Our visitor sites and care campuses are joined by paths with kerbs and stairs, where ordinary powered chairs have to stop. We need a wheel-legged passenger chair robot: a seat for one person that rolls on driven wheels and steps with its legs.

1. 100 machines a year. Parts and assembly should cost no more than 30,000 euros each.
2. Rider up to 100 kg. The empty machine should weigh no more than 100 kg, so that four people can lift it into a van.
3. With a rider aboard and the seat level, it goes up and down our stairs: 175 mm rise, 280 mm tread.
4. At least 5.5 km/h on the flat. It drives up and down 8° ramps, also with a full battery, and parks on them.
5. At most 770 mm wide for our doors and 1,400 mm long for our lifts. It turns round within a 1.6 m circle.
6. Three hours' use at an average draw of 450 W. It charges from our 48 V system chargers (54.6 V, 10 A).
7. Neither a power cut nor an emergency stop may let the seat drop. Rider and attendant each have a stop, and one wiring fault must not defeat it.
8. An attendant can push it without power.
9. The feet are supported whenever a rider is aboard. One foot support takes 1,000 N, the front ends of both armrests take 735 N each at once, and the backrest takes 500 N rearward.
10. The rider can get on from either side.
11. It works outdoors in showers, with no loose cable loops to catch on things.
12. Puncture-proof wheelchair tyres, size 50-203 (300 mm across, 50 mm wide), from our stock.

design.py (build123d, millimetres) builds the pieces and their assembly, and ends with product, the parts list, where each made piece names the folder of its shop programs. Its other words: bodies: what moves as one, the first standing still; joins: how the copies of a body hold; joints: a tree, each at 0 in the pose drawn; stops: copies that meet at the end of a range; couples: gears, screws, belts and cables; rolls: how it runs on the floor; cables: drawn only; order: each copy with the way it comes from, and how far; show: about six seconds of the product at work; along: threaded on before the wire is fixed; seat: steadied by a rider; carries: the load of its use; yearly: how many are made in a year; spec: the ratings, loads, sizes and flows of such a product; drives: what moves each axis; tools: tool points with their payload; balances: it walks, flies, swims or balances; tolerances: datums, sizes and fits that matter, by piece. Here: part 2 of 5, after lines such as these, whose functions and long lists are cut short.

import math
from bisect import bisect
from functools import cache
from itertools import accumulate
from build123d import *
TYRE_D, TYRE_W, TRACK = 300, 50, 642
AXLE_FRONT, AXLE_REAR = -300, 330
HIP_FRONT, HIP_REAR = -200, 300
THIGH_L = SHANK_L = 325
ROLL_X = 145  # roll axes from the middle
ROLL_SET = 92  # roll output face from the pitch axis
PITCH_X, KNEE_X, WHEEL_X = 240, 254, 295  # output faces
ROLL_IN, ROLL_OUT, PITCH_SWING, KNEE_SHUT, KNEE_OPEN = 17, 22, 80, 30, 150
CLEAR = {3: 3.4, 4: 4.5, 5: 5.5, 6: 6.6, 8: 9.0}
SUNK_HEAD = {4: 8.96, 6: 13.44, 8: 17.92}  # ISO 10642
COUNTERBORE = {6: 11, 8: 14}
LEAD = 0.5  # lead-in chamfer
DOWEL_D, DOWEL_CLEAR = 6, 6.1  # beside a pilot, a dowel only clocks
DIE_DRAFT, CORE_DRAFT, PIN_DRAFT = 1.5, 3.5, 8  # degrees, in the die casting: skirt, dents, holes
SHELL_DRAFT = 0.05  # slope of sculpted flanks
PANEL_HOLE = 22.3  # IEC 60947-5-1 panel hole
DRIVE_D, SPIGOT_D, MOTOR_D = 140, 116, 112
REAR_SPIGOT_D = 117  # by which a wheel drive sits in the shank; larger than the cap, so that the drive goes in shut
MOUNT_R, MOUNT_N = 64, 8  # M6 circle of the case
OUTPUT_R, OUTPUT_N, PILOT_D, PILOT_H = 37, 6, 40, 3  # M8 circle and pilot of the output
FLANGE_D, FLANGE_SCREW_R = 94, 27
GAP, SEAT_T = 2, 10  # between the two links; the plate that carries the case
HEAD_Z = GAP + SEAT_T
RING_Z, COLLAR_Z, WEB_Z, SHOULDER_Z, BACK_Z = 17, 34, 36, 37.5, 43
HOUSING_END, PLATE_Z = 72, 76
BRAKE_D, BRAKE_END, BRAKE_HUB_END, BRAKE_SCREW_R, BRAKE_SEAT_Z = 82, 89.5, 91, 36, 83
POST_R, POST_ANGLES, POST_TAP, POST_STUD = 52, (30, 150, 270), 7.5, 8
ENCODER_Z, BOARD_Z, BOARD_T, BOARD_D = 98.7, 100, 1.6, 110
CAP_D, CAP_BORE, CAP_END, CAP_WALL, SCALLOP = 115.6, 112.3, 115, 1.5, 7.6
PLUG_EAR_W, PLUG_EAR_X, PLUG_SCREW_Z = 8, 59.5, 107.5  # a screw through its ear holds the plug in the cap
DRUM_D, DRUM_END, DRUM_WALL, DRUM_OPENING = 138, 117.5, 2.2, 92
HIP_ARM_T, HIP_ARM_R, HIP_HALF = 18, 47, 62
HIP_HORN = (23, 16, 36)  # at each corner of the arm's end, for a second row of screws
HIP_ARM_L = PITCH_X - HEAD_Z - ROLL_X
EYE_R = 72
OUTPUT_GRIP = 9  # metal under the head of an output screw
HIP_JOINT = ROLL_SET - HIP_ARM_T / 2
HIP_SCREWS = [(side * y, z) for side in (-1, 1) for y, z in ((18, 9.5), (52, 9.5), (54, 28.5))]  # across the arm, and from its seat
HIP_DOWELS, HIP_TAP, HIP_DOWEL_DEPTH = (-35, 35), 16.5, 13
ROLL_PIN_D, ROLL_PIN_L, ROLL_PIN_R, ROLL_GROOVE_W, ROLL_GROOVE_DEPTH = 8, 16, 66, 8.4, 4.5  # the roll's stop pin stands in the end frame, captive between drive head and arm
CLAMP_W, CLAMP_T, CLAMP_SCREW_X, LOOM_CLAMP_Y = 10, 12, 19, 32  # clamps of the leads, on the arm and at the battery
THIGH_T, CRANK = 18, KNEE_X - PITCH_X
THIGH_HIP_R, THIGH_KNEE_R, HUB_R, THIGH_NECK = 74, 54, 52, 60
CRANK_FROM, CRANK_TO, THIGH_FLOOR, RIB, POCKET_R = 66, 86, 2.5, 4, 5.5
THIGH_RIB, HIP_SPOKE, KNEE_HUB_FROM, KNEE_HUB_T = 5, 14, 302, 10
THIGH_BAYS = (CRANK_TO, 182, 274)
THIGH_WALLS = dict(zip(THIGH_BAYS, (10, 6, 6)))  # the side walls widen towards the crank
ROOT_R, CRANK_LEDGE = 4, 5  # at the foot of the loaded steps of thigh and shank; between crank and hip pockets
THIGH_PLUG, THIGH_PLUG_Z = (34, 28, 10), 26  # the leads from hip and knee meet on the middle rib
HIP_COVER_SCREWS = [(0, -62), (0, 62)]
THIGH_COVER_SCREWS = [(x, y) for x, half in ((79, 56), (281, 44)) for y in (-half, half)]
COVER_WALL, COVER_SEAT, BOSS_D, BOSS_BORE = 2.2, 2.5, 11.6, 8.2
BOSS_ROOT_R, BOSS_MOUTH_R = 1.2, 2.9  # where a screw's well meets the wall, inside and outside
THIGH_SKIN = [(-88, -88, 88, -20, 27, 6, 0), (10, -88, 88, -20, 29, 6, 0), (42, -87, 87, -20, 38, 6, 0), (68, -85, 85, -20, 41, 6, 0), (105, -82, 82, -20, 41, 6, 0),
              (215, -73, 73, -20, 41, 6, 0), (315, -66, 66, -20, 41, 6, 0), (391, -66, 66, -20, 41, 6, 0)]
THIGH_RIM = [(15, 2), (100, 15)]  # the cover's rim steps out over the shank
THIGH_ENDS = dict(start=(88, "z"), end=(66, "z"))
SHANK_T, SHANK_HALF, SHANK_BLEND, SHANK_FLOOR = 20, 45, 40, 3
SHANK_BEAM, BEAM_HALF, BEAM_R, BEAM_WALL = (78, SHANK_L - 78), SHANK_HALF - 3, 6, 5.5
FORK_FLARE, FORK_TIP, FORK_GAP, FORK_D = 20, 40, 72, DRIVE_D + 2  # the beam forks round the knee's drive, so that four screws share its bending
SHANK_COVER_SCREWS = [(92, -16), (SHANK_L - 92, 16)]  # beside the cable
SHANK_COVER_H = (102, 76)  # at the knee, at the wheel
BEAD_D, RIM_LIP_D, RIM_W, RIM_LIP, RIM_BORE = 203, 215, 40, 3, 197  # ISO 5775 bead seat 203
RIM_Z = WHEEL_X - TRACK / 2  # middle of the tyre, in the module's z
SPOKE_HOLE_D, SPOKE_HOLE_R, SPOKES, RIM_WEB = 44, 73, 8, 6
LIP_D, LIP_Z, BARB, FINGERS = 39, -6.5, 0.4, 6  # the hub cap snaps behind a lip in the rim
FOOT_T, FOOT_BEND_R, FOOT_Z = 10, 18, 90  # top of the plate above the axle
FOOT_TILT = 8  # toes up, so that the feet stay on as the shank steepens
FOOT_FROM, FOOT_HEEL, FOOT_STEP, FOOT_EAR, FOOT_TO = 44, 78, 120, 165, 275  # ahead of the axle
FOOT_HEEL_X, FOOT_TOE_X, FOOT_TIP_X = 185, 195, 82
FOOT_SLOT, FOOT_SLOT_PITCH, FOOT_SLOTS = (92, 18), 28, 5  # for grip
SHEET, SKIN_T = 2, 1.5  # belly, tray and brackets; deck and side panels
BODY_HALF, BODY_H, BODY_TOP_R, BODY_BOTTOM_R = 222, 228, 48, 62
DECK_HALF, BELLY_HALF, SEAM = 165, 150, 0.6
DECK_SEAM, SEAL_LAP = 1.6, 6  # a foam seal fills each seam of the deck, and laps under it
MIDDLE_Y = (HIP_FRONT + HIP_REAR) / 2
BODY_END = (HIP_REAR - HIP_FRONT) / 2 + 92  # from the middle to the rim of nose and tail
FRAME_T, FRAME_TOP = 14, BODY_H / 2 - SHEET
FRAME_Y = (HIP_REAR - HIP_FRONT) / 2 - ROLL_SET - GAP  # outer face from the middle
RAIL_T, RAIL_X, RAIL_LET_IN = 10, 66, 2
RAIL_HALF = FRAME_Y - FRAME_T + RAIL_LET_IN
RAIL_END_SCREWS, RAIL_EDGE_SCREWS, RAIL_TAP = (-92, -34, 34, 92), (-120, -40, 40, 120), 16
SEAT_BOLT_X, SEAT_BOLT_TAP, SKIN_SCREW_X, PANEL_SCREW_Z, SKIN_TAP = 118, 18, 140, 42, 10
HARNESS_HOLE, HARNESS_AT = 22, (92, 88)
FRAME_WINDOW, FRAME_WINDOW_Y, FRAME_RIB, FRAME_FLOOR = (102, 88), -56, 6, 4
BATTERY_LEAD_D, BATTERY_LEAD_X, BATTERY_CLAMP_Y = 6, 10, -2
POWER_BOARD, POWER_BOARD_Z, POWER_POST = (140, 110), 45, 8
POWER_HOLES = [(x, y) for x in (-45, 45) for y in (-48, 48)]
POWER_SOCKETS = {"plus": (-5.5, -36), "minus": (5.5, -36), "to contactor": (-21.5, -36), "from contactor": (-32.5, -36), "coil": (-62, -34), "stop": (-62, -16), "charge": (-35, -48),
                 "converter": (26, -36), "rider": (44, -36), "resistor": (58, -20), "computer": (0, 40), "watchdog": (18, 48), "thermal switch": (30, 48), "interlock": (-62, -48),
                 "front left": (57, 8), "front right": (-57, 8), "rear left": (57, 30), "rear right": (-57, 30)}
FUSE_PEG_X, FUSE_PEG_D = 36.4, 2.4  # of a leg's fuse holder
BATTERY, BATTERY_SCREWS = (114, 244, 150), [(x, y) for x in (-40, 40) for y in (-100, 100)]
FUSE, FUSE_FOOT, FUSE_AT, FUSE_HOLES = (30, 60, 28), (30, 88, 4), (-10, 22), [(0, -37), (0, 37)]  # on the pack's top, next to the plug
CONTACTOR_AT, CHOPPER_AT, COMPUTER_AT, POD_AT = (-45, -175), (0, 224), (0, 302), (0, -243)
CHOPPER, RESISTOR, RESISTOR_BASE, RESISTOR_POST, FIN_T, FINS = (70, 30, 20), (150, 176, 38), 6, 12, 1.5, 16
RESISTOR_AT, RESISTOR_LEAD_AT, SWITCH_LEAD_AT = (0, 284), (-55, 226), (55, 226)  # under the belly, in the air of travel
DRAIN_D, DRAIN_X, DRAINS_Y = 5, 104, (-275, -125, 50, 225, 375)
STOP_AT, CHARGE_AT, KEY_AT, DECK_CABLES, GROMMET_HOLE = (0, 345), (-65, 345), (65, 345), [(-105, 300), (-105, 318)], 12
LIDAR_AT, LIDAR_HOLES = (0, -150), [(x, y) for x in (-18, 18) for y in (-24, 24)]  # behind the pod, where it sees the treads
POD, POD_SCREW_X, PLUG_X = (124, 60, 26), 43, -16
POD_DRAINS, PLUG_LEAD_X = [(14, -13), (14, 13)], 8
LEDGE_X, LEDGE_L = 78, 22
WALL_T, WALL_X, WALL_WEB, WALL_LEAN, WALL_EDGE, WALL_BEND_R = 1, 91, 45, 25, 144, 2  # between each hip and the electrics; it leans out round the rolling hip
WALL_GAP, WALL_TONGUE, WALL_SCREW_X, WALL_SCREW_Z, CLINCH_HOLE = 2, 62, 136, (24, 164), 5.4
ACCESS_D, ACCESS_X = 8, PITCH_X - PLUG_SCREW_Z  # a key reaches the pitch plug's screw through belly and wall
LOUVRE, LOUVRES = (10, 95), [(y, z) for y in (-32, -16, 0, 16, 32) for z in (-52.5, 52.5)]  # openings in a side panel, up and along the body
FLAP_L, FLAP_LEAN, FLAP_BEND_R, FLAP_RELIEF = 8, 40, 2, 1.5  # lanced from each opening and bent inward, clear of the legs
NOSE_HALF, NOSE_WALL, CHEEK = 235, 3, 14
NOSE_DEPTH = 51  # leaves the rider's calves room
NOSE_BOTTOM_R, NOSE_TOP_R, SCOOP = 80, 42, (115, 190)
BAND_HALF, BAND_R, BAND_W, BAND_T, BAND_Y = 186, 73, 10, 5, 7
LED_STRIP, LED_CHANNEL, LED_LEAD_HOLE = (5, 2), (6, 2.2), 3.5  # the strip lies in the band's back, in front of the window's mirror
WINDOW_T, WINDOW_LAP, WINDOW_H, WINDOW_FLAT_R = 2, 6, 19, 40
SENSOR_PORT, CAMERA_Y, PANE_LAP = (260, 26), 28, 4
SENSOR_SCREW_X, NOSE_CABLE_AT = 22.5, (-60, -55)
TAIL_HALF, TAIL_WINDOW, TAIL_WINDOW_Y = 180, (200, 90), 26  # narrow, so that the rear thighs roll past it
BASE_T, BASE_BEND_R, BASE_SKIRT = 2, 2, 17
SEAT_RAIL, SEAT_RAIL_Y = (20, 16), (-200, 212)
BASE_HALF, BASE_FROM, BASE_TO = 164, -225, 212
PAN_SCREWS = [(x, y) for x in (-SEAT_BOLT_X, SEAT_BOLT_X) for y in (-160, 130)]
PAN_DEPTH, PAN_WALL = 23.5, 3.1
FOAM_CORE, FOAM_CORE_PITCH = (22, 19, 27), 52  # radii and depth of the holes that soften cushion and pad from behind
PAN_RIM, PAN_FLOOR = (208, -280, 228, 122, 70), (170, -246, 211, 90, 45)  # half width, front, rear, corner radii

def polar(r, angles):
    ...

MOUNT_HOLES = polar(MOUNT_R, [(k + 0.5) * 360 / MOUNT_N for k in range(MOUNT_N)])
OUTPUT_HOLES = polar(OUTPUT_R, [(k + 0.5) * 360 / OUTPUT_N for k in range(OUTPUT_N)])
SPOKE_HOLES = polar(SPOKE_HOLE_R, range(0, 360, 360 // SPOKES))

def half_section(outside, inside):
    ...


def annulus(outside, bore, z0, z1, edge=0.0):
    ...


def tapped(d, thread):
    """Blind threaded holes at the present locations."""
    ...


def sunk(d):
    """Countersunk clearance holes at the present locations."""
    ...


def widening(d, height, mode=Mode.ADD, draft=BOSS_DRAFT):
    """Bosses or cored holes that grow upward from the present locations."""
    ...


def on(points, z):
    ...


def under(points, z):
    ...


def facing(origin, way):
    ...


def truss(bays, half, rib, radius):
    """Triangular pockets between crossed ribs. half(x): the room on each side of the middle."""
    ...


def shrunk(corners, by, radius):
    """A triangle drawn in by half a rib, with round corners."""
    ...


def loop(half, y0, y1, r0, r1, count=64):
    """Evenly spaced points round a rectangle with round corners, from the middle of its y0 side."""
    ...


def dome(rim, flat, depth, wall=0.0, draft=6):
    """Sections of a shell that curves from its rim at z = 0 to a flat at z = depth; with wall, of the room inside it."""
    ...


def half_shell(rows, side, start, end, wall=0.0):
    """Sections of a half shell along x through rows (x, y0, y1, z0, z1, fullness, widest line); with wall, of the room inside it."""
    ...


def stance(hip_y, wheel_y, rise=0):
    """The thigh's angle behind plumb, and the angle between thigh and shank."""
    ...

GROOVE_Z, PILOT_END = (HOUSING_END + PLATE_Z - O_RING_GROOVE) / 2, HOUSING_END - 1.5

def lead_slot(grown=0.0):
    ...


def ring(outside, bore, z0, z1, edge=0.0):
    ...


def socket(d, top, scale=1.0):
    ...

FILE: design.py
@cache
def sunk_screw(d, length):
    with BuildPart() as part:
        revolve(half_section([(d, -length), (d, (d - SUNK_HEAD[d]) / 2), (SUNK_HEAD[d], 0)], [(0, -length), (0, 0)]), Axis.Z)
        extrude(socket(d, 0, 0.8), -0.4 * d, mode=Mode.SUBTRACT)
    return part.part


@cache
def dowel(d, length):
    return ring(d, 0, 0, length, 0.1 * d)


def nut(d, across, height):
    with BuildPart() as part:
        with BuildSketch():
            RegularPolygon(across / 2, 6, major_radius=False)
            Circle(d / 2, mode=Mode.SUBTRACT)
        extrude(amount=height)
    return part.part


def lock_nut(d, across, hexagon, height):
    with BuildPart() as part:
        add(nut(d, across, hexagon))
        revolve(half_section([(0.94 * across, hexagon), (0.8 * across, height)], [(d, hexagon), (d, height)]), Axis.Z)
    return part.part


def turned(*rows, bore=0):
    with BuildPart() as part:
        revolve(half_section(rows, [(bore, rows[0][1]), (bore, rows[-1][1])]), Axis.Z)
    return part.part


def grommet(hole, wall, lip, bore):
    return turned((hole + 2 * lip, -wall - lip), (hole + 2 * lip, -wall), (hole, -wall), (hole, 0), (hole + 2 * lip, 0), (hole + 2 * lip, lip), bore=bore)


def make_lead_bush():
    with BuildPart() as part:
        for grown, z0, z1 in ((0.5, PILOT_END - 0.7, PILOT_END), (0, PILOT_END, PLATE_Z), (0.5, PLATE_Z, PLATE_Z + 0.7)):
            extrude(Pos(0, 0, z0) * lead_slot(grown), z1 - z0)
        extrude(lead_slot(-0.8), BRAKE_END, mode=Mode.SUBTRACT)
    return part.part


def cable_bush(hole, length, bore):
    return turned((hole + 4, -1), (hole + 4, 0), (hole, 0), (hole, length, 0.5), bore=bore)


# ================================================================ leg
def output_seat(x, z, dowel_side):
    """Cuts pilot, screw holes and dowel hole for a module's output, whose face lies at z."""
    with Locations((x, 0, z + OUTPUT_GRIP)):
        Hole(PILOT_D / 2)
        with Locations((dowel_side * OUTPUT_R, 0)):
            Hole(DOWEL_CLEAR / 2)
        with Locations(*OUTPUT_HOLES):
            Hole(CLEAR[8] / 2)


LOOM_CLAMP_HOLES = [(x, y) for x in (-CLAMP_SCREW_X, CLAMP_SCREW_X) for y in (-LOOM_CLAMP_Y, LOOM_CLAMP_Y)]  # the lower pair is used, on either hand


def roll_groove():
    """Its ends meet the end frame's pin at both ends of the roll."""
    half = (ROLL_IN + ROLL_OUT) / 2 - math.degrees((ROLL_GROOVE_W - ROLL_PIN_D) / 2 / ROLL_PIN_R)
    with BuildSketch() as sketch:
        SlotArc(Edge.make_three_point_arc(*polar(ROLL_PIN_R, (-half, 0, half))), ROLL_GROOVE_W)
    return sketch.sketch


@cache
def make_hip_arm():
    with BuildPart() as part:
        with BuildSketch():
            with BuildLine():
                flank = Polyline((0, HIP_ARM_R), (HIP_ARM_L - 25, HIP_HALF), (HIP_ARM_L, HIP_HALF), (HIP_ARM_L, -HIP_HALF), (HIP_ARM_L - 25, -HIP_HALF), (0, -HIP_ARM_R))
                ThreePointArc(flank @ 1, (-HIP_ARM_R, 0), flank @ 0)
            make_face()
        extrude(amount=HIP_ARM_T, dir=(0, 0, 1))
        with on([(HIP_ARM_L, side * (HIP_HALF - HIP_HORN[1] / 2)) for side in (-1, 1)], 0):
            Box(*HIP_HORN, align=(Align.MAX, Align.CENTER, Align.MIN))
        output_seat(0, 0, 1)
        with on(OUTPUT_HOLES, HIP_ARM_T):
            Hole(COUNTERBORE[8] / 2, HIP_ARM_T - OUTPUT_GRIP)
        with BuildSketch(Plane.XY.offset(HIP_ARM_T)):
            with Locations((HIP_ARM_R + 1, 0)):
                SlotOverall(2 * HIP_ARM_R, 11, rotation=90)
        extrude(amount=5 - HIP_ARM_T, mode=Mode.SUBTRACT)
        extrude(roll_groove(), ROLL_GROOVE_DEPTH, dir=(0, 0, 1), mode=Mode.SUBTRACT)
        with on(LOOM_CLAMP_HOLES, HIP_ARM_T):
            tapped(4, SKIN_TAP)
        with Locations(*[facing((HIP_ARM_L, y, z), (1, 0, 0)) for y, z in HIP_SCREWS]):
            tapped(8, HIP_TAP)
        with Locations(*[facing((HIP_ARM_L, y, HIP_ARM_T / 2), (1, 0, 0)) for y in HIP_DOWELS]):
            Hole(DOWEL_D / 2, HIP_DOWEL_DEPTH)
    return part.part


HIP_RING_HOLES = [(ROLL_SET - z, y) for y, z in HIP_SCREWS]


@cache
def make_hip_ring():
    with BuildPart() as part:
        with BuildSketch() as sketch:
            Circle(EYE_R)
            Rectangle(ROLL_SET, 2 * (HIP_HALF + 2), align=(Align.MIN, Align.CENTER))
            fillet(sketch.vertices().group_by(Axis.X)[-1], 4)
            fillet([v for v in sketch.vertices() if 0 < v.X < EYE_R], 30)
        extrude(amount=SEAT_T)
        Hole(SPIGOT_D / 2)
        with on(MOUNT_HOLES, SEAT_T):
            Hole(6 / 2)
        with on([(HIP_JOINT, y) for y in HIP_DOWELS], SEAT_T):  # reamed together with the arm's
            Hole(DOWEL_D / 2)
        with under(HIP_RING_HOLES, 0):
            sunk(8)
    return part.part


def thigh_outline(inset=0.0):
    hip, knee = THIGH_HIP_R - inset, THIGH_KNEE_R - inset
    lean = math.degrees(math.acos((hip - knee) / THIGH_L))
    (a, b), (c, d) = polar(hip, (lean, -lean)), [(THIGH_L + x, y) for x, y in polar(knee, (-lean, lean))]
    return Face(Wire([Edge.make_three_point_arc(a, (-hip, 0), b), Edge.make_line(b, c), Edge.make_three_point_arc(c, (THIGH_L + knee, 0), d), Edge.make_line(d, a)]))


def thigh_half(x):
    return THIGH_HIP_R + (THIGH_KNEE_R - THIGH_HIP_R) * x / THIGH_L


def slab(x0, x1, z0, z1):
    with Locations((x0, 0, z0)):
        Box(x1 - x0, 400, z1 - z0, align=(Align.MIN, Align.CENTER, Align.MIN), mode=Mode.SUBTRACT)


def step_foot(part, z, x0, x1):
    """The edges at the height z whose middles lie from x0 to x1."""
    return part.edges().filter_by(Plane.XY).filter_by_position(Axis.Z, z - 0.1, z + 0.1).filter_by_position(Axis.X, x0 - 0.1, x1 + 0.1)


@cache
def make_thigh():
    top = THIGH_T + CRANK
    with BuildPart() as part:
        extrude(thigh_outline(), top, dir=(0, 0, 1))
        slab(-THIGH_HIP_R, CRANK_FROM, THIGH_T, top)
        slab(CRANK_TO, THIGH_L + THIGH_KNEE_R, 0, CRANK)
        slab(KNEE_HUB_FROM, THIGH_L + THIGH_KNEE_R, CRANK + KNEE_HUB_T, top)
        with BuildSketch(Plane.XY.offset(THIGH_T)):  # in the crank
            with Locations((CRANK_TO - THIGH_RIB, 0)):
                RectangleRounded(30, THIGH_NECK, POCKET_R, align=(Align.MAX, Align.CENTER))
        extrude(amount=CRANK, mode=Mode.SUBTRACT)
        fillet(part.edges().filter_by(Axis.Z).filter_by_position(Axis.X, CRANK_FROM - 1, CRANK_FROM + 1).sort_by(Axis.Y)[1:-1], POCKET_R)
        with Locations((0, 0, THIGH_T)):
            Hole(HUB_R - RIB, THIGH_T - OUTPUT_GRIP)
        fillet(step_foot(part, OUTPUT_GRIP, -HUB_R, HUB_R), ROOT_R)
        fillet(step_foot(part, THIGH_T, CRANK_FROM, CRANK_TO) + step_foot(part, CRANK, CRANK_FROM, CRANK_TO), ROOT_R)
        fillet(step_foot(part, CRANK + KNEE_HUB_T, KNEE_HUB_FROM, KNEE_HUB_FROM), ROOT_R)
        slab(-THIGH_HIP_R, -HIP_SPOKE / 2, OUTPUT_GRIP, top)  # behind the hip's spokes
        extrude([Pos(0, 0, top) * p for p in truss(THIGH_BAYS, lambda x: thigh_half(x) - THIGH_WALLS[x] + THIGH_RIB / 2, THIGH_RIB, POCKET_R)], THIGH_FLOOR - THIGH_T, mode=Mode.SUBTRACT)
        with BuildSketch(Plane.XY.offset(THIGH_T)) as pockets:  # round the hip's hub
            add(thigh_outline(RIB))
            Circle(HUB_R, mode=Mode.SUBTRACT)
            Rectangle(HIP_SPOKE, 2 * THIGH_HIP_R, mode=Mode.SUBTRACT)
            Rectangle(CRANK_FROM, THIGH_NECK, align=(Align.MIN, Align.CENTER), mode=Mode.SUBTRACT)
            with Locations((CRANK_FROM - CRANK_LEDGE, 0)):
                Rectangle(2 * THIGH_L, 2 * THIGH_HIP_R, align=(Align.MIN, Align.CENTER), mode=Mode.SUBTRACT)
            fillet(pockets.vertices().filter_by(lambda v: abs(v.Y) > 1), POCKET_R)
        extrude(amount=THIGH_FLOOR - THIGH_T, mode=Mode.SUBTRACT)
        with BuildSketch(Plane.XY.offset(THIGH_PLUG_Z)):  # for the plug
            with Locations((THIGH_BAYS[1], 0)):
                Rectangle(2 * THIGH_RIB, THIGH_PLUG[1] + 8)
        extrude(amount=CRANK, mode=Mode.SUBTRACT)
        output_seat(0, 0, -1)
        output_seat(THIGH_L, CRANK, 1)
        with on([(THIGH_L + u, v) for u, v in OUTPUT_HOLES], top):
            Hole(COUNTERBORE[8] / 2, THIGH_T - OUTPUT_GRIP)
        with on(HIP_COVER_SCREWS, THIGH_T):
            tapped(4, SKIN_TAP)
        with on(THIGH_COVER_SCREWS, top):
            tapped(4, SKIN_TAP)
    return part.part


THIGH_BOSSES = [(HIP_COVER_SCREWS, THIGH_T), (THIGH_COVER_SCREWS, THIGH_T + CRANK)]


def under_thigh_rim():
    (x0, z0), (x1, z1) = THIGH_RIM
    side = Wire.make_polygon([(x, 0, z) for x, z in ((-150, -40), (450, -40), (450, z1), (x1, z1), (x0, z0), (-150, z0))])
    return Pos(0, -150, 0) * Solid.extrude(Face(side), (0, 300, 0))


@cache
def make_thigh_cover():
    with BuildPart() as room:
        loft(half_shell(THIGH_SKIN, 1, wall=COVER_WALL, **THIGH_ENDS))
        for screws, z in THIGH_BOSSES:
            with on(screws, z):
                widening(BOSS_D, 20, Mode.SUBTRACT)
    with BuildPart() as part:
        loft(half_shell(THIGH_SKIN, 1, **THIGH_ENDS))
        add(room.part, mode=Mode.SUBTRACT)
        add(under_thigh_rim(), mode=Mode.SUBTRACT)
        for screws, z in THIGH_BOSSES:
            with on(screws, z + COVER_SEAT):
                widening(BOSS_BORE, 20, Mode.SUBTRACT)
                Hole(CLEAR[4] / 2, COVER_SEAT + 1)
    return part.part


FORK_SHOULDERS = polar(EYE_R, (90 - FORK_FLARE, FORK_FLARE - 90))  # where the fork's flanks touch the knee's eye
FORK_ROOT = FORK_SHOULDERS[0][0] + (FORK_SHOULDERS[0][1] - BEAM_HALF) / math.tan(math.radians(FORK_FLARE))
FORK = [*FORK_SHOULDERS, (FORK_ROOT, -BEAM_HALF), (FORK_ROOT, BEAM_HALF)]


@cache
def make_shank():
    x0, x1 = SHANK_BEAM
    with BuildPart() as part:
        with BuildSketch() as sketch:
            Rectangle(SHANK_L, 2 * SHANK_HALF, align=(Align.MIN, Align.CENTER))
            with Locations((0, 0), (SHANK_L, 0)):
                Circle(EYE_R)
            Polygon(*FORK, align=None)
            fillet(sketch.vertices().filter_by(lambda v: abs(abs(v.Y) - SHANK_HALF) < 0.01), SHANK_BLEND)
        extrude(amount=SEAT_T)
        with BuildSketch() as beam:
            with Locations((SHANK_L / 2, 0)):
                Rectangle(x1 - x0, 2 * BEAM_HALF)
            Polygon(*FORK, align=None)
            fillet(beam.vertices().filter_by(lambda v: abs(v.X - FORK_ROOT) < 0.01), SHANK_BLEND)
            Circle(FORK_D / 2, mode=Mode.SUBTRACT)
            Rectangle(2 * FORK_TIP, 2 * EYE_R, mode=Mode.SUBTRACT)
            RectangleRounded(2 * x0, FORK_GAP, BEAM_R, mode=Mode.SUBTRACT)
        extrude(amount=SHANK_T)
        fillet(step_foot(part, SEAT_T, x1, x1), ROOT_R)
        bays = (x0 + 20, SHANK_L / 2, x1 - 20)
        extrude([Pos(0, 0, SHANK_T) * p for p in truss(bays, lambda x: BEAM_HALF - BEAM_WALL + RIB / 2, RIB, POCKET_R)], SHANK_FLOOR - SHANK_T, mode=Mode.SUBTRACT)
        for x, bore in ((0, SPIGOT_D), (SHANK_L, REAR_SPIGOT_D)):
            with Locations((x, 0, SEAT_T)):
                Hole(bore / 2)
                with Locations(*MOUNT_HOLES):
                    Hole(6 / 2)
        with on(SHANK_COVER_SCREWS, SHANK_T):
            tapped(4, SKIN_TAP)
    return part.part


def shank_cover_sections(wall):
    rows = [(30, SHANK_COVER_H[0]), (95, SHANK_COVER_H[0] - 1), (170, SHANK_COVER_H[1] + 6), (SHANK_L - 30, SHANK_COVER_H[1])]
    faces = []
    for x, top in rows:
        half, foot, lean = SHANK_HALF - wall, SEAT_T - bool(wall), (top - SEAT_T) * SHELL_DRAFT / 2
        face = Face(Wire.make_polygon([(x, -half, foot), (x, half, foot), (x, half - lean, top - wall), (x, lean - half, top - wall)]))
        faces.append(face.fillet_2d(16 - wall, face.vertices().group_by(Axis.Z)[-1]))
    return faces


def shank_drives():
    """The room of the knee's drive with the fork, and of the wheel's drive, at the ends of the shank's cover."""
    step = BACK_Z + 6
    knee = [(DRIVE_D + 5.5, SEAT_T), (DRIVE_D + 1.5, step), (CAP_D + 6, step), (CAP_D - 0.5, CAP_END)]
    wheel = [(DRIVE_D + 5.5, SEAT_T), (DRUM_D - 3.5, CAP_END)]
    ear = [(2 * PLUG_EAR_W + 6, SEAT_T), (2 * PLUG_EAR_W, CAP_END)]  # of the knee's plug
    at_knee, at_ear, at_wheel = (Pos(x, 0) * Solid.revolve(half_section(rows, [(0, SEAT_T), (0, CAP_END)]), 360, Axis.Z) for x, rows in ((0, knee), (PLUG_EAR_X - 4, ear), (SHANK_L, wheel)))
    at_fork = Solid.extrude_taper(Face.make_rect(2 * FORK_ROOT + 6, 2 * SHANK_HALF + 6, Plane.XY.offset(SEAT_T)), (0, 0, SHANK_T - SEAT_T), CORE_DRAFT)
    return [at_knee + at_ear + at_fork, at_wheel]


@cache
def make_shank_cover():
    with BuildPart() as room:
        loft(shank_cover_sections(COVER_WALL))
        with on(SHANK_COVER_SCREWS, SHANK_T):
            widening(BOSS_D, SHANK_COVER_H[0], Mode.SUBTRACT)
        fillet(room.edges(Select.NEW), BOSS_ROOT_R)
    with BuildPart() as part:
        loft(shank_cover_sections(0))
        add([room.part, *shank_drives()], mode=Mode.SUBTRACT)
        with on(SHANK_COVER_SCREWS, SHANK_T + COVER_SEAT):
            widening(BOSS_BORE, SHANK_COVER_H[0], Mode.SUBTRACT)
        fillet(part.edges(Select.NEW), BOSS_MOUTH_R)
        with on(SHANK_COVER_SCREWS, SHANK_T + COVER_SEAT):
            Hole(CLEAR[4] / 2, COVER_SEAT + 1)
    return part.part


RIM_FACE, RIM_BACK, RIM_WEB_Z = RIM_Z - RIM_W / 2, RIM_Z + RIM_W / 2, RIM_WEB - OUTPUT_GRIP
RIM_OUTSIDE = [(RIM_LIP_D, RIM_FACE, 1), (RIM_LIP_D, RIM_BACK, 1), (BEAD_D, RIM_BACK), (RIM_BORE, RIM_WEB_Z), (FLANGE_D + 4, RIM_WEB_Z), (FLANGE_D + 4, 0, LEAD)]
RIM_INSIDE = [(RIM_BORE, RIM_FACE, 1), (RIM_BORE, -OUTPUT_GRIP), (LIP_D, -OUTPUT_GRIP, LEAD), (LIP_D, LIP_Z), (PILOT_D, LIP_Z), (PILOT_D, 0, LEAD)]


@cache
def make_rim():
    with BuildPart() as part:
        revolve(half_section(RIM_OUTSIDE, RIM_INSIDE), Axis.Z)
        revolve(annulus(RIM_LIP_D + 2, BEAD_D, RIM_FACE + RIM_LIP, RIM_BACK - RIM_LIP), Axis.Z, mode=Mode.SUBTRACT)
        with Locations(*OUTPUT_HOLES):
            Hole(CLEAR[8] / 2)
        with Locations((OUTPUT_R, 0)):
            Hole(DOWEL_CLEAR / 2)
        with Locations(*SPOKE_HOLES):
            Hole(SPOKE_HOLE_D / 2)
    return part.part


def make_tyre():
    r, bead, lip, w = TYRE_D / 2, RIM_W / 2 - RIM_LIP, RIM_LIP_D / 2 + 0.5, TYRE_W / 2
    with BuildPart() as part:
        with BuildSketch(Plane.XZ):
            with BuildLine():
                Polyline((lip, RIM_W / 2), (lip, bead), (BEAD_D / 2, bead), (BEAD_D / 2, -bead), (lip, -bead), (lip, -RIM_W / 2))
                for side in (1, -1):
                    RadiusArc((lip, side * RIM_W / 2), (r - w, side * w), side * 33)
                ThreePointArc((r - w, w), (r, 0), (r - w, -w))
            make_face()
            with Locations(*[(r - w + x, y) for x, y in polar(w, (-36, -12, 12, 36))]):  # tread
                Rectangle(3.5, 2, mode=Mode.SUBTRACT)
        revolve(axis=Axis.Z)
    return part.part


@cache
def make_hub_cap():
    with BuildPart() as part:
        face = -OUTPUT_GRIP
        outside = [(70, face - 15), (FLANGE_D, face - 12), (FLANGE_D + 4, face)]
        revolve(half_section(outside, [(0, face - 15), (0, face - 13), (69, face - 13), (FLANGE_D - 3.6, face - 10.3), (FLANGE_D, face)]), Axis.Z)
        stem, catch, tip = LIP_D - 0.1, LIP_Z + 0.05, LIP_Z + 3
        barbed = [(stem, face - 13.5), (stem, catch), (LIP_D + 2 * BARB, catch), (LIP_D + 2 * BARB, catch + 0.6), (LIP_D - 1, tip)]
        revolve(half_section(barbed, [(stem - 3, face - 13.5), (stem - 3, tip)]), Axis.Z)
        with Locations((0, 0, face - 11)):
            with PolarLocations(stem / 2, FINGERS):
                Box(6, 6, 20, align=(Align.CENTER, Align.CENTER, Align.MIN), mode=Mode.SUBTRACT)
    return part.part


FRONT_THIGH, FRONT_KNEE = stance(HIP_FRONT, AXLE_FRONT)
SHANK_RISE = FRONT_THIGH + FRONT_KNEE - 90  # of the front shanks, from wheel to knee
FOOT_HOLES = polar(MOUNT_R, [180 - SHANK_RISE - FOOT_TILT - a for a in (112.5, 157.5, 202.5)])  # ahead of the axle, from above it to below
FOOT_X = WHEEL_X - HEAD_Z + FOOT_T  # outer face


def foot_ear():
    """The foot plate's ear on the wheel drive: x ahead of the axle, y up."""
    top = FOOT_Z - FOOT_T - FOOT_BEND_R
    with BuildSketch() as sketch:
        Polygon((FOOT_FROM, top), (FOOT_FROM - 10, top - 10), (FOOT_FROM - 10, -58), (56, -58), (FOOT_EAR - 30, top - 45), (FOOT_EAR, top), align=None)
        Circle(SPIGOT_D / 2 + 0.3, mode=Mode.SUBTRACT)
        with Locations(*FOOT_HOLES):
            Circle(CLEAR[6] / 2, mode=Mode.SUBTRACT)
    return sketch.sketch


def foot_tread():
    """The foot plate's tread: x ahead of the axle, y inward from the outer face."""
    root, heel, tip = FOOT_T + FOOT_BEND_R, FOOT_X - FOOT_HEEL_X, FOOT_X - FOOT_TIP_X
    with BuildSketch() as sketch:
        Polygon((FOOT_FROM, root), (FOOT_EAR, root), (FOOT_TO, FOOT_X - FOOT_TOE_X), (FOOT_TO, tip), (FOOT_STEP, tip), (FOOT_STEP, heel + 10), (FOOT_HEEL, heel - 10), (FOOT_HEEL, root + 2), align=None)
        fillet(sketch.vertices().filter_by(lambda v: v.Y > root + 1), 14)
        with Locations(((FOOT_STEP + FOOT_TO) / 2, tip - 12 - FOOT_SLOT[0] / 2)):
            with GridLocations(FOOT_SLOT_PITCH, 1, FOOT_SLOTS, 1):
                SlotOverall(*FOOT_SLOT, rotation=90, mode=Mode.SUBTRACT)
    return sketch.sketch


def bend_section(plane, centre, radius, thickness, start, sweep):
    edges = [Edge.make_circle(r, Plane((*centre, 0)), start, start + sweep) for r in (radius, radius + thickness)]
    return plane * Face(Wire([*edges, *(Edge.make_line(edges[0] @ k, edges[1] @ k) for k in (0, 1))]))


@cache
def make_left_foot_plate():
    """x ahead, y up, z inward from the outer face."""
    with BuildPart() as part:
        extrude(foot_ear(), FOOT_T, dir=(0, 0, 1))
        corner = (FOOT_Z - FOOT_T - FOOT_BEND_R, FOOT_T + FOOT_BEND_R)
        extrude(bend_section(Plane.YZ.offset(FOOT_FROM), corner, FOOT_BEND_R, FOOT_T, 270, 90), FOOT_EAR - FOOT_FROM, dir=(1, 0, 0))
        extrude(Plane.XZ.offset(-FOOT_Z) * foot_tread(), FOOT_T, dir=(0, -1, 0))
    return part.part


@cache
def make_right_foot_plate():
    with BuildPart() as part:
        add(mirror(make_left_foot_plate(), Plane.YZ, mode=Mode.PRIVATE))
    return part.part


# ================================================================ frame
def body_outline(inset):
    half, high = BODY_HALF - inset, BODY_H / 2 - inset
    face = Face(Wire.make_polygon([(-half, -high), (half, -high), (half, high), (-half, high)]))
    face = face.fillet_2d(BODY_BOTTOM_R - inset, face.vertices().group_by(Axis.Y)[0])
    return face.fillet_2d(BODY_TOP_R - inset, face.vertices().group_by(Axis.Y)[-1])


def both(x, *rest):
    return [(-x, *rest), (x, *rest)]


FRAME_MOUNT_HOLES = [(x + u, v) for x in (-ROLL_X, ROLL_X) for u, v in MOUNT_HOLES]
FRAME_RAIL_HOLES = [p for y in RAIL_END_SCREWS for p in both(RAIL_X, y)]
FRAME_BOARD_HOLES = [(x, y + POWER_BOARD_Z) for x, y in POWER_HOLES]
HARNESS_HOLES = [p for way in (1, -1) for p in both(HARNESS_AT[0], way * HARNESS_AT[1])]
RAIL_SCREW_SEAT = 6.2
ROLL_PINS = [p for u, v in polar(ROLL_PIN_R, [(ROLL_OUT - ROLL_IN) / 2]) for p in both(ROLL_X + u, v)]
BATTERY_CLAMP_HOLES = both(CLAMP_SCREW_X, BATTERY_CLAMP_Y)


def frame_window(grown=0.0):
    with BuildSketch() as sketch:
        with Locations((0, FRAME_WINDOW_Y)):
            RectangleRounded(*(size + 2 * grown for size in FRAME_WINDOW), 12 + grown)
    return sketch.sketch


def frame_pockets():
    """In the four corners, clear of the drives' seats and of the tapped holes in the edge."""
    with BuildSketch() as sketch:
        for x, y, align in ((SEAT_BOLT_X + 9, PANEL_SCREW_Z + 14, Align.MIN), (HARNESS_AT[0] + 17, -PANEL_SCREW_Z - 16, Align.MAX)):
            with Locations((x, y)):
                Rectangle(BODY_HALF, BODY_H, align=(Align.MIN, align))
        add(body_outline(SHEET + FRAME_RIB), mode=Mode.INTERSECT)
        with Locations((ROLL_X, 0)):
            Circle(DRIVE_D / 2 + FRAME_RIB, mode=Mode.SUBTRACT)
        for x, y, wide in ((SKIN_SCREW_X - 4, FRAME_TOP, 22), (SKIN_SCREW_X, -FRAME_TOP, 14)):
            with Locations((x, y)):
                Rectangle(wide, 2 * (SKIN_TAP + FRAME_RIB), mode=Mode.SUBTRACT)
        fillet(sketch.vertices().filter_by(lambda v: v.X < ROLL_X + 10 or abs(v.Y) < PANEL_SCREW_Z + 17), 4.5)
        mirror(about=Plane.YZ)
        with Locations((0, 98)):
            SlotOverall(74, 18)
    return sketch.sketch

@cache
def make_end_frame():
    """x across, y up, z from the outer face inward"""
    with BuildPart() as part:
        extrude(body_outline(SHEET), FRAME_T)
        with Locations(*both(ROLL_X, 0, FRAME_T)):
            CounterBoreHole(SPIGOT_D / 2, DRIVE_D / 2 + 1, FRAME_T - SEAT_T)
        with Locations(*both(RAIL_X, 0, FRAME_T)):
            Box(RAIL_T + 0.1, BODY_H, 2 * RAIL_LET_IN, mode=Mode.SUBTRACT)
        with BuildSketch():
            add(frame_window())
            with Locations((0, POWER_BOARD_Z)):
                RectangleRounded(102, 78, 12)
            with Locations(*HARNESS_HOLES):
                Circle(HARNESS_HOLE / 2)
        extrude(amount=FRAME_T, mode=Mode.SUBTRACT)
        extrude(Pos(0, 0, FRAME_FLOOR) * frame_pockets(), FRAME_T, dir=(0, 0, 1), mode=Mode.SUBTRACT)
        with on(ROLL_PINS, SEAT_T):
            Hole(ROLL_PIN_D / 2)
        with on(BATTERY_CLAMP_HOLES, FRAME_T):
            tapped(4, SKIN_TAP)
        with on(FRAME_MOUNT_HOLES, SEAT_T):
            Hole(6 / 2)
        with under(FRAME_RAIL_HOLES, 0):
            CounterBoreHole(CLEAR[6] / 2, COUNTERBORE[6] / 2, RAIL_SCREW_SEAT)
        with under(FRAME_BOARD_HOLES, 0):
            tapped(3, POST_TAP)
        with Locations(*[facing(p, (0, 1, 0)) for p in both(SEAT_BOLT_X, FRAME_TOP, FRAME_T / 2)]):
            tapped(8, SEAT_BOLT_TAP)
        with Locations(*[facing(p, (0, way, 0)) for way in (1, -1) for p in both(SKIN_SCREW_X, way * FRAME_TOP, FRAME_T / 2)]):
            tapped(4, SKIN_TAP)
        with Locations(*[facing((way * (BODY_HALF - SHEET), y, FRAME_T / 2), (way, 0, 0)) for way in (1, -1) for y in (-PANEL_SCREW_Z, PANEL_SCREW_Z)]):
            tapped(4, SKIN_TAP)
    return part.part


def make_edge_guard():
    with BuildPart() as part:
        extrude(Pos(0, 0, -1) * (frame_window(3) - frame_window(-1.5)), FRAME_T + 2)
        extrude(frame_window(3) - frame_window(), FRAME_T, mode=Mode.SUBTRACT)
    return part.part


@cache
def make_frame_rail():
    """x along the body, y up"""
    with BuildPart() as part:
        Box(2 * RAIL_HALF, 2 * FRAME_TOP, RAIL_T, align=(Align.CENTER, Align.CENTER, Align.MIN))
        x, y = RAIL_HALF - 17, FRAME_TOP - 17
        corners = [Vector(-x, -y), Vector(x, -y), Vector(x, y), Vector(-x, y)]
        extrude([shrunk([a, b, Vector()], 5, 8) for a, b in zip(corners, corners[1:] + corners[:1])], RAIL_T, mode=Mode.SUBTRACT)
        with BuildSketch():
            for low, high in zip(RAIL_END_SCREWS, RAIL_END_SCREWS[1:]):
                with Locations(*both(RAIL_HALF - 11, (low + high) / 2)):
                    SlotOverall(high - low - 16, 12, rotation=90)
        extrude(amount=RAIL_T, mode=Mode.SUBTRACT)
        with Locations(*[facing((way * RAIL_HALF, y, RAIL_T / 2), (way, 0, 0)) for way in (1, -1) for y in RAIL_END_SCREWS]):
            tapped(6, RAIL_TAP)
        with Locations(*[facing((x, way * FRAME_TOP, RAIL_T / 2), (0, way, 0)) for way in (1, -1) for x in RAIL_EDGE_SCREWS]):
            tapped(6, RAIL_TAP)
    return part.part


FRAME_MIDS = [MIDDLE_Y + way * (FRAME_Y - FRAME_T / 2) for way in (-1, 1)]
SKIN_SCREWS = [p for y in FRAME_MIDS for p in both(SKIN_SCREW_X, y)]
LEDGE_SCREWS = [p for way in (-1, 1) for p in both(LEDGE_X, MIDDLE_Y + way * (BODY_END - LEDGE_L / 2))]
RAIL_SCREWS = [p for y in RAIL_EDGE_SCREWS for p in both(RAIL_X, MIDDLE_Y + y)]
SEAT_BOLTS = [p for y in FRAME_MIDS for p in both(SEAT_BOLT_X, y)]
CONTACTOR_HOLES, CHOPPER_HOLES = [(0, -34), (0, 34)], both(28, 0)
COMPUTER_HOLES, POD_HOLES = [p for y in (-45, 45) for p in both(55, y)], both(POD_SCREW_X, 0)
BAY_SCREWS = [(x + u, y + v) for (x, y), holes in ((CONTACTOR_AT, CONTACTOR_HOLES), (CHOPPER_AT, CHOPPER_HOLES), (COMPUTER_AT, COMPUTER_HOLES)) for u, v in holes]
POD_SCREWS = [(POD_AT[0] + u, POD_AT[1] + v) for u, v in POD_HOLES]
LIDAR_SCREWS = [(LIDAR_AT[0] + u, LIDAR_AT[1] + v) for u, v in LIDAR_HOLES]
WALL_SCREWS = [p for way in (-1, 1) for z in WALL_SCREW_Z for p in both(WALL_SCREW_X, MIDDLE_Y + way * (FRAME_Y + z))]
FIN_PITCH = (RESISTOR[0] - FIN_T) / (FINS - 1)
RESISTOR_HOLES = [p for y in (-36, 72) for p in both(FIN_PITCH * (FINS - 2) / 2, y)]  # between the outermost fins
RESISTOR_SCREWS = [(RESISTOR_AT[0] + u, RESISTOR_AT[1] + v) for u, v in RESISTOR_HOLES]
FUSE_SCREWS = [(FUSE_AT[0] + u, FUSE_AT[1] + v) for u, v in FUSE_HOLES]
PLUG_LEADS = [(POD_AT[0] + PLUG_X + u, v) for u, v in both(PLUG_LEAD_X, POD_AT[1])]
DRAINS = [p for y in DRAINS_Y for p in both(DRAIN_X, y)]
ACCESS_HOLES = [p for y in (HIP_FRONT, HIP_REAR) for p in both(ACCESS_X, y)]


def skin_sheet(half, seam, holes):
    with BuildSketch() as sketch:
        with Locations((0, MIDDLE_Y)):
            RectangleRounded(2 * half, 2 * (BODY_END - seam), 4)
        for d, points in [(CLEAR[4], SKIN_SCREWS + LEDGE_SCREWS + WALL_SCREWS), (CLEAR[6], RAIL_SCREWS), *holes]:
            with Locations(*points):
                Circle(d / 2, mode=Mode.SUBTRACT)
    return sketch.sketch


@cache
def make_deck():
    with BuildPart() as part:
        extrude(skin_sheet(DECK_HALF, DECK_SEAM, [(CLEAR[8], SEAT_BOLTS), (PANEL_HOLE, [STOP_AT, CHARGE_AT, KEY_AT]), (GROMMET_HOLE, DECK_CABLES)]), SKIN_T)
    return part.part


@cache
def make_belly():
    with BuildPart() as part:
        holes = [(CLEAR[4], BAY_SCREWS + POD_SCREWS), (CLEAR[3], LIDAR_SCREWS), (16, [LIDAR_AT]), (STANDOFF_HOLE, RESISTOR_SCREWS),
                 (GROMMET_HOLE, [*PLUG_LEADS, RESISTOR_LEAD_AT, SWITCH_LEAD_AT]), (DRAIN_D, DRAINS), (ACCESS_D, ACCESS_HOLES)]
        extrude(skin_sheet(BELLY_HALF, SEAM, holes), SHEET)
        with BuildSketch():  # the battery comes out here
            with Locations((0, MIDDLE_Y)):
                RectangleRounded(BATTERY[0] + 3, BATTERY[1] + 4, 4)
        extrude(amount=SHEET, mode=Mode.SUBTRACT)
    return part.part


@cache
def make_battery_tray():
    with BuildPart() as part:
        with BuildSketch():
            RectangleRounded(2 * RAIL_X + 24, BATTERY[1] + 24, 8)
            with Locations(*[(x, y - MIDDLE_Y) for x, y in RAIL_SCREWS]):
                Circle(CLEAR[6] / 2, mode=Mode.SUBTRACT)
            with Locations(*BATTERY_SCREWS):
                Circle(CLEAR[4] / 2, mode=Mode.SUBTRACT)
        extrude(amount=SHEET)
    return part.part


@cache
def make_power_board():
    with BuildPart() as part:
        Box(*POWER_BOARD, BOARD_T, align=(Align.CENTER, Align.CENTER, Align.MIN))
        with Locations(*POWER_HOLES):
            Hole(3.2 / 2)
        with Locations(*[p for end in ("front", "rear") for p in both(FUSE_PEG_X, POWER_SOCKETS[end + " left"][1])]):
            Hole(FUSE_PEG_D / 2)
    return part.part


# ================================================================ body shells
def panel_holes():
    """Vents and screw holes of a side panel: x up, y along the body"""
    with BuildSketch() as sketch:
        with Locations(*LOUVRES):
            RectangleRounded(*LOUVRE, 1)
        with GridLocations(2 * PANEL_SCREW_Z, 2 * FRAME_Y - FRAME_T, 2, 2):
            Circle(CLEAR[4] / 2)
    return sketch.sketch


def louvre_flap():
    """Rises inward from the lower edge of its opening, so that rain runs out again. The origin lies on that edge, at the sheet's inner face."""
    length = LOUVRE[1] - 2 * FLAP_RELIEF
    with BuildPart() as part:
        extrude(bend_section(Plane.XY.offset(-length / 2), (-FLAP_BEND_R, 0), FLAP_BEND_R, SKIN_T, 0, FLAP_LEAN), length, dir=(0, 0, 1))
        with Locations(Pos(-FLAP_BEND_R, 0) * Rot(0, 0, FLAP_LEAN) * Pos(FLAP_BEND_R, 0)):
            Box(SKIN_T, FLAP_L, length, align=(Align.MIN, Align.MIN, Align.CENTER))
    return part.part


@cache
def make_side_panel():
    """x outward from the body's middle, y up, z along the body."""
    with BuildPart() as part:
        with BuildSketch():
            add(body_outline(SHEET - SKIN_T))
            add(body_outline(SHEET), mode=Mode.SUBTRACT)
            Polygon((BELLY_HALF + SEAM, -BODY_H), (BODY_H + 10, -BODY_H), (BODY_H + 10, BODY_H), (DECK_HALF + DECK_SEAM, BODY_H), (DECK_HALF + DECK_SEAM, 0), (BELLY_HALF + SEAM, 0), align=None, mode=Mode.INTERSECT)
        extrude(amount=FRAME_Y, both=True)
        extrude(Plane.YZ * panel_holes(), BODY_HALF + 1, dir=(1, 0, 0), mode=Mode.SUBTRACT)
        flap = louvre_flap()
        add([Pos(BODY_HALF - SHEET, y - LOUVRE[0] / 2, z) * flap for y, z in LOUVRES])
    return part.part


def make_side_seal():
    """In the side panel's coordinates; its foot is cut back at the end frames"""
    with BuildPart() as part:
        with Locations((DECK_HALF + DECK_SEAM / 2, FRAME_TOP)):
            Box(DECK_SEAM, SKIN_T, 2 * FRAME_Y, align=(Align.CENTER, Align.MIN, Align.CENTER))
            Box(DECK_SEAM + 2 * SEAL_LAP, 2, 2 * (FRAME_Y - FRAME_T), align=(Align.CENTER, Align.MAX, Align.CENTER))
    return part.part


def make_end_seal():
    """On the rim of nose or tail, from one bay wall to the other; the deck's end presses it on the bracket's ledge"""
    low, high = ((WALL_X + (y - WALL_WEB) * math.tan(math.radians(WALL_LEAN)), y) for y in (LEDGE_Y + SHEET, FRAME_TOP))
    with BuildPart() as part:
        with BuildSketch():
            Polygon(*both(*low), *both(*high)[::-1], align=None)
        extrude(amount=-SEAL_LAP)
        with Locations((0, FRAME_TOP)):
            Box(2 * high[0], SKIN_T, DECK_SEAM, align=(Align.CENTER, Align.MIN, Align.MAX))
    return part.part


def nose_rim(inset=0.0):
    def scooped(p):
        t = min(max((SCOOP[1] - abs(p.X)) / (SCOOP[1] - SCOOP[0]), 0), 1)
        return Vector(p.X, p.Y - CHEEK * t * t * (3 - 2 * t) * (p.Y > 0))

    return [scooped(p) for p in loop(NOSE_HALF - inset, inset - BODY_H / 2, BODY_H / 2 + CHEEK - inset, NOSE_BOTTOM_R - inset, NOSE_TOP_R - inset)]


def nose_sections(wall=0.0):
    r = BAND_R + WINDOW_LAP + 2
    return dome(nose_rim(), loop(BAND_HALF + WINDOW_LAP + 2, BAND_Y - r, BAND_Y + r, r, r), NOSE_DEPTH, wall, draft=10)


def band_outline(grown):
    with BuildSketch() as sketch:
        with Locations((0, BAND_Y)):
            SlotOverall(2 * (BAND_HALF + grown), 2 * (BAND_R + grown))
    return sketch.sketch


@cache
def make_nose_shell():
    with BuildPart() as part:
        loft(nose_sections())
        loft(nose_sections(NOSE_WALL), mode=Mode.SUBTRACT)
        extrude(Pos(0, 0, NOSE_DEPTH - 10) * band_outline(0.3), 20, mode=Mode.SUBTRACT)
    return part.part


def tail_sections(wall=0.0):
    return dome(loop(TAIL_HALF, -BODY_H / 2, BODY_H / 2, BODY_BOTTOM_R, BODY_TOP_R), loop(TAIL_HALF - 42, -80, 80, 36, 36), NOSE_DEPTH, wall, draft=10)


def tail_opening(grown=0):
    with BuildSketch() as sketch:
        with Locations((0, TAIL_WINDOW_Y)):
            SlotOverall(*(size + 2 * grown for size in TAIL_WINDOW))
    return sketch.sketch


@cache
def make_tail_shell():
    with BuildPart() as part:
        loft(tail_sections())
        loft(tail_sections(NOSE_WALL), mode=Mode.SUBTRACT)
        extrude(Pos(0, 0, NOSE_DEPTH - 10) * tail_opening(), 20, mode=Mode.SUBTRACT)
    return part.part


@cache
def make_tail_window():
    with BuildPart() as part:
        extrude(tail_opening(WINDOW_LAP), WINDOW_T)
    return part.part


def window_sections(wall=0.0):
    r, flat = BAND_R - BAND_W - 0.5, loop(BAND_HALF - BAND_R + WINDOW_FLAT_R, BAND_Y - WINDOW_FLAT_R, BAND_Y + WINDOW_FLAT_R, WINDOW_FLAT_R, WINDOW_FLAT_R)
    return [Pos(0, 0, 0.5) * face for face in dome(loop(BAND_HALF - BAND_W - 0.5, BAND_Y - r, BAND_Y + r, r, r), flat, WINDOW_H - 0.5, wall, draft=20)]


def sensor_port(grown=0):
    with BuildSketch() as sketch:
        with Locations((0, CAMERA_Y)):
            SlotOverall(*(size + 2 * grown for size in SENSOR_PORT))
    return sketch.sketch


@cache
def make_sensor_pane():
    with BuildPart() as part:
        extrude(sensor_port(PANE_LAP), WINDOW_T)
    return part.part


LED_LEAD_AT = (NOSE_CABLE_AT[0], BAND_Y - BAND_R + BAND_W / 2)


@cache
def make_window():
    with BuildPart() as part:
        extrude(band_outline(WINDOW_LAP), WINDOW_T)
        loft(window_sections())
        loft(window_sections(WINDOW_T), mode=Mode.SUBTRACT)
        extrude(sensor_port(), WINDOW_H + 1, mode=Mode.SUBTRACT)
        with on([LED_LEAD_AT], WINDOW_T):
            Hole(LED_LEAD_HOLE / 2)
    return part.part


def band_track(width):
    """A ring of that width along the middle of the light band."""
    return band_outline((width - BAND_W) / 2) - band_outline(-(width + BAND_W) / 2)


@cache
def make_light_band():
    with BuildPart() as part:
        extrude(band_track(BAND_W), BAND_T)
        extrude(band_track(LED_CHANNEL[0]), LED_CHANNEL[1], mode=Mode.SUBTRACT)
    return part.part


def make_led_strip():
    with BuildPart() as part:
        extrude(band_track(LED_STRIP[0]), LED_STRIP[1])
    return part.part


LINER_H, LINER_T, STANDOFF_L, STANDOFF_HOLE = 11, 2, 8, 7.1
BRACKET_Z, BRACKET_HALF, LEDGE_Y = LINER_H - LINER_T - SHEET, WALL_X - 3, FRAME_TOP - STANDOFF_L
BRACKET_SCREWS, RIVET_NUT_D = [p for y in (-91, 91) for p in both(70, y)], 6
LINER_OPENING, SENSOR_Z = (140, 132), BRACKET_Z + SHEET  # the camera comes out through it, on its bracket
BRACKET_HOLES = [(CLEAR[3], both(SENSOR_SCREW_X, CAMERA_Y)), (GROMMET_HOLE, [(0, CAMERA_Y)]), (CLEAR[4], BRACKET_SCREWS)]


def liner_form(sections, wall):
    with BuildPart() as part:
        loft(sections(NOSE_WALL + 0.2 + wall)[:3])
        split(bisect_by=Plane.XY.offset(LINER_H - wall), keep=Keep.BOTTOM)
        fillet(part.faces().sort_by(Axis.Z)[-1].edges(), 4.5 - wall)
    return part.part


def liner_opening():
    with BuildSketch() as sketch:
        RectangleRounded(*LINER_OPENING, 12)
    return sketch.sketch


def liner(sections):
    with BuildPart() as part:
        add(liner_form(sections, 0))
        add(liner_form(sections, LINER_T), mode=Mode.SUBTRACT)
        split(bisect_by=Plane.XY, keep=Keep.TOP)
        extrude(liner_opening(), LINER_H, mode=Mode.SUBTRACT)
        with on(BRACKET_SCREWS, LINER_H):
            Hole(RIVET_NUT_D / 2)
    return part.part


@cache
def make_nose_liner():
    return liner(nose_sections)


@cache
def make_tail_liner():
    return liner(tail_sections)


def bracket_plate():
    with BuildSketch() as sketch:
        Rectangle(2 * BRACKET_HALF, 2 * (LEDGE_Y - SHEET))
        with Locations(*both(NOSE_CABLE_AT[0], 0)):
            RectangleRounded(40, 160, 12, mode=Mode.SUBTRACT)
        with Locations((0, -40)):
            RectangleRounded(50, 80, 12, mode=Mode.SUBTRACT)
        for d, points in BRACKET_HOLES:
            with Locations(*points):
                Circle(d / 2, mode=Mode.SUBTRACT)
    return sketch.sketch


def bracket_ledge():
    """y runs back from the bend."""
    with BuildSketch() as sketch:
        Rectangle(2 * BRACKET_HALF, BRACKET_Z - SHEET + LEDGE_L, align=(Align.CENTER, Align.MIN))
        fillet(sketch.vertices().group_by(Axis.Y)[-1], 5)
        with Locations(*both(LEDGE_X, BRACKET_Z - SHEET + LEDGE_L / 2)):
            Circle(STANDOFF_HOLE / 2, mode=Mode.SUBTRACT)
    return sketch.sketch


@cache
def make_nose_bracket():
    with BuildPart() as part:
        extrude(bend_section(Plane.YZ.offset(-BRACKET_HALF), (LEDGE_Y - SHEET, BRACKET_Z - SHEET), SHEET, SHEET, 0, 90), 2 * BRACKET_HALF, dir=(1, 0, 0))
        extrude(Plane((0, LEDGE_Y, BRACKET_Z - SHEET), x_dir=(1, 0, 0), z_dir=(0, 1, 0)) * bracket_ledge(), SHEET, dir=(0, 1, 0))
        mirror(about=Plane.XZ)
        extrude(Pos(0, 0, BRACKET_Z) * bracket_plate(), SHEET, dir=(0, 0, 1))
    return part.part


WALL_END = BODY_END - FRAME_Y - 0.5
WALL_TIP = BODY_END - FRAME_Y + LINER_H - LINER_T - WALL_GAP  # its tongue reaches into the liner


def wall_channel(inset):
    """All that lies outward of a bay wall's inner face, drawn in by inset."""
    lean = math.radians(WALL_LEAN)
    x, knee, top = WALL_X + inset, WALL_WEB - inset * math.tan(lean / 2), FRAME_TOP - inset
    upper = [(WALL_EDGE, top), (x + (top - knee) * math.tan(lean), top), (x, knee)]
    face = Face(Wire.make_polygon([*upper, *((u, -v) for u, v in reversed(upper))]))
    return face.fillet_2d(WALL_BEND_R + WALL_T - inset, face.vertices().filter_by(lambda v: v.X < WALL_EDGE - 1))


def wall_tongue(grown=0.0):
    """The wall's section without its flanges."""
    with BuildSketch() as sketch:
        add(wall_channel(-grown) - wall_channel(WALL_T + grown))
        for way in (1, -1):
            with Locations(Pos(WALL_X, way * WALL_WEB) * Rot(0, 0, way * (90 - WALL_LEAN)) * Pos(WALL_TONGUE, 0)):
                Rectangle(60, 60, align=(Align.MIN, Align.CENTER), mode=Mode.SUBTRACT)
    return sketch.sketch


WALL_NUTS = [facing((WALL_SCREW_X, way * (FRAME_TOP - WALL_T), z), (0, -way, 0)) for way in (1, -1) for z in WALL_SCREW_Z]


@cache
def make_bay_wall():
    """x outward from the body's middle, y up, z from the end frame to nose or tail"""
    with BuildPart() as part:
        extrude(Pos(0, 0, WALL_GAP) * (wall_channel(0) - wall_channel(WALL_T)), WALL_END - WALL_GAP, dir=(0, 0, 1))
        extrude(Pos(0, 0, WALL_END) * wall_tongue(), WALL_TIP - WALL_END, dir=(0, 0, 1))
        with Locations(*WALL_NUTS):
            Hole(CLINCH_HOLE / 2, 2 * WALL_T)
        with Locations(*[facing((ACCESS_X, way * FRAME_TOP, ROLL_SET + GAP), (0, way, 0)) for way in (1, -1)]):
            Hole(ACCESS_D / 2, 2 * WALL_T)
    return part.part


def make_wall_seal():
    with BuildPart() as part:
        extrude(wall_tongue(1.2), WALL_GAP + 4, dir=(0, 0, 1))
        extrude(Pos(0, 0, WALL_GAP) * wall_tongue(), 4, dir=(0, 0, 1), mode=Mode.SUBTRACT)
    return part.part


def make_standoff(length):
    with BuildPart() as part:
        revolve(annulus(STANDOFF_HOLE, 4, 0, length), Axis.Z)
    return part.part


@cache
def make_belly_pod():
    with BuildPart() as part:
        for wall, mode in ((0, Mode.ADD), (2.5, Mode.SUBTRACT)):
            with BuildSketch():
                SlotOverall(POD[0] - 2 * wall, POD[1] - 2 * wall)
            with BuildSketch(Plane.XY.offset(wall - POD[2])):
                SlotOverall(POD[0] - 26 - 2 * wall, POD[1] - 12 - 2 * wall)
            loft(mode=mode)
        with on(POD_HOLES, 0):
            Cylinder(5, POD[2] - 2, align=(Align.CENTER, Align.CENTER, Align.MAX))
            Hole(5 / 2, 10)
        with Locations((PLUG_X, 0)):
            Hole(PANEL_HOLE / 2)
        with Locations(*POD_DRAINS):
            Hole(DRAIN_D / 2)
    return part.part


# ================================================================ seat
def base_plate():
    with BuildSketch() as sketch:
        flat = BASE_T + BASE_BEND_R
        with Locations((0, (BASE_FROM + flat + BASE_TO) / 2)):
            Rectangle(2 * (BASE_HALF - flat), BASE_TO - BASE_FROM - flat)
        for d, points in ((CLEAR[8], SEAT_BOLTS), (CLEAR[5], PAN_SCREWS)):
            with Locations(*points):
                Circle(d / 2, mode=Mode.SUBTRACT)
        with Locations(*both(50, -135)):  # under the rider's thighs
            RectangleRounded(76, 130, 20, mode=Mode.SUBTRACT)
        with Locations(*both(50, 140)):  # over the spine's foot
            RectangleRounded(76, 100, 20, mode=Mode.SUBTRACT)
    return sketch.sketch


BASE_RELIEF = 4
SEAT_RAIL_TAPS = [y for x, y in PAN_SCREWS if x > 0]


@cache
def make_seat_rail():
    with BuildPart() as part:
        with Locations((0, SEAT_RAIL_Y[0], 0)):
            Box(SEAT_RAIL[0], SEAT_RAIL_Y[1] - SEAT_RAIL_Y[0], SEAT_RAIL[1], align=(Align.CENTER, Align.MIN, Align.MIN))
        for d, spots in ((CLEAR[8], FRAME_MIDS), (5, SEAT_RAIL_TAPS)):
            with on([(0, y) for y in spots], SEAT_RAIL[1]):
                Hole(d / 2)
    return part.part


@cache
def make_seat_base():
    flat = BASE_T + BASE_BEND_R
    with BuildPart() as part:
        extrude(base_plate(), -BASE_T)
        skirts = [(Plane((-BASE_HALF + flat + BASE_RELIEF, BASE_FROM + flat, 0), x_dir=(0, -1, 0), z_dir=(-1, 0, 0)), (1, 0, 0), 2 * (BASE_HALF - flat - BASE_RELIEF)),
                  *[(Plane((s * (BASE_HALF - flat), BASE_FROM + flat + BASE_RELIEF, 0), x_dir=(s, 0, 0), z_dir=(0, -s, 0)), (0, 1, 0), BASE_TO - BASE_FROM - flat - BASE_RELIEF) for s in (1, -1)]]
        for plane, way, length in skirts:
            extrude(bend_section(plane, (0, -flat), BASE_BEND_R, BASE_T, 0, 90), length, dir=way)
            extrude(plane * Face(Wire.make_polygon([(BASE_BEND_R, -flat), (flat, -flat), (flat, -BASE_SKIRT), (BASE_BEND_R, -BASE_SKIRT)])), length, dir=way)
    return part.part


def pan_sections(wall=0.0):
    """The pan lies upside down here, as it is formed: x and z are turned about."""
    return dome(loop(*PAN_RIM), loop(*PAN_FLOOR), PAN_DEPTH, wall, draft=12)


PAN_CLEAR = 16


@cache
def make_seat_pan():
    with BuildPart() as part:
        loft(pan_sections())
        loft(pan_sections(PAN_WALL), mode=Mode.SUBTRACT)
        with on(PAN_SCREWS, PAN_DEPTH):
            Hole(CLEAR[5] / 2)
        with on(SEAT_BOLTS, PAN_DEPTH):
            Hole(PAN_CLEAR / 2)
    return part.part


def softened(rows):
    """Cuts the corners off a run of rows."""
    return [rows[0], *([u + (v - u) * t for u, v in zip(a, b)] for a, b in zip(rows, rows[1:]) for t in (0.25, 0.75)), rows[-1]]


def foam_cores(middle, across, along):
    with Locations(middle):
        with GridLocations(FOAM_CORE_PITCH, FOAM_CORE_PITCH, across, along):
            Cone(*FOAM_CORE, align=(Align.CENTER, Align.CENTER, Align.MIN), mode=Mode.SUBTRACT)
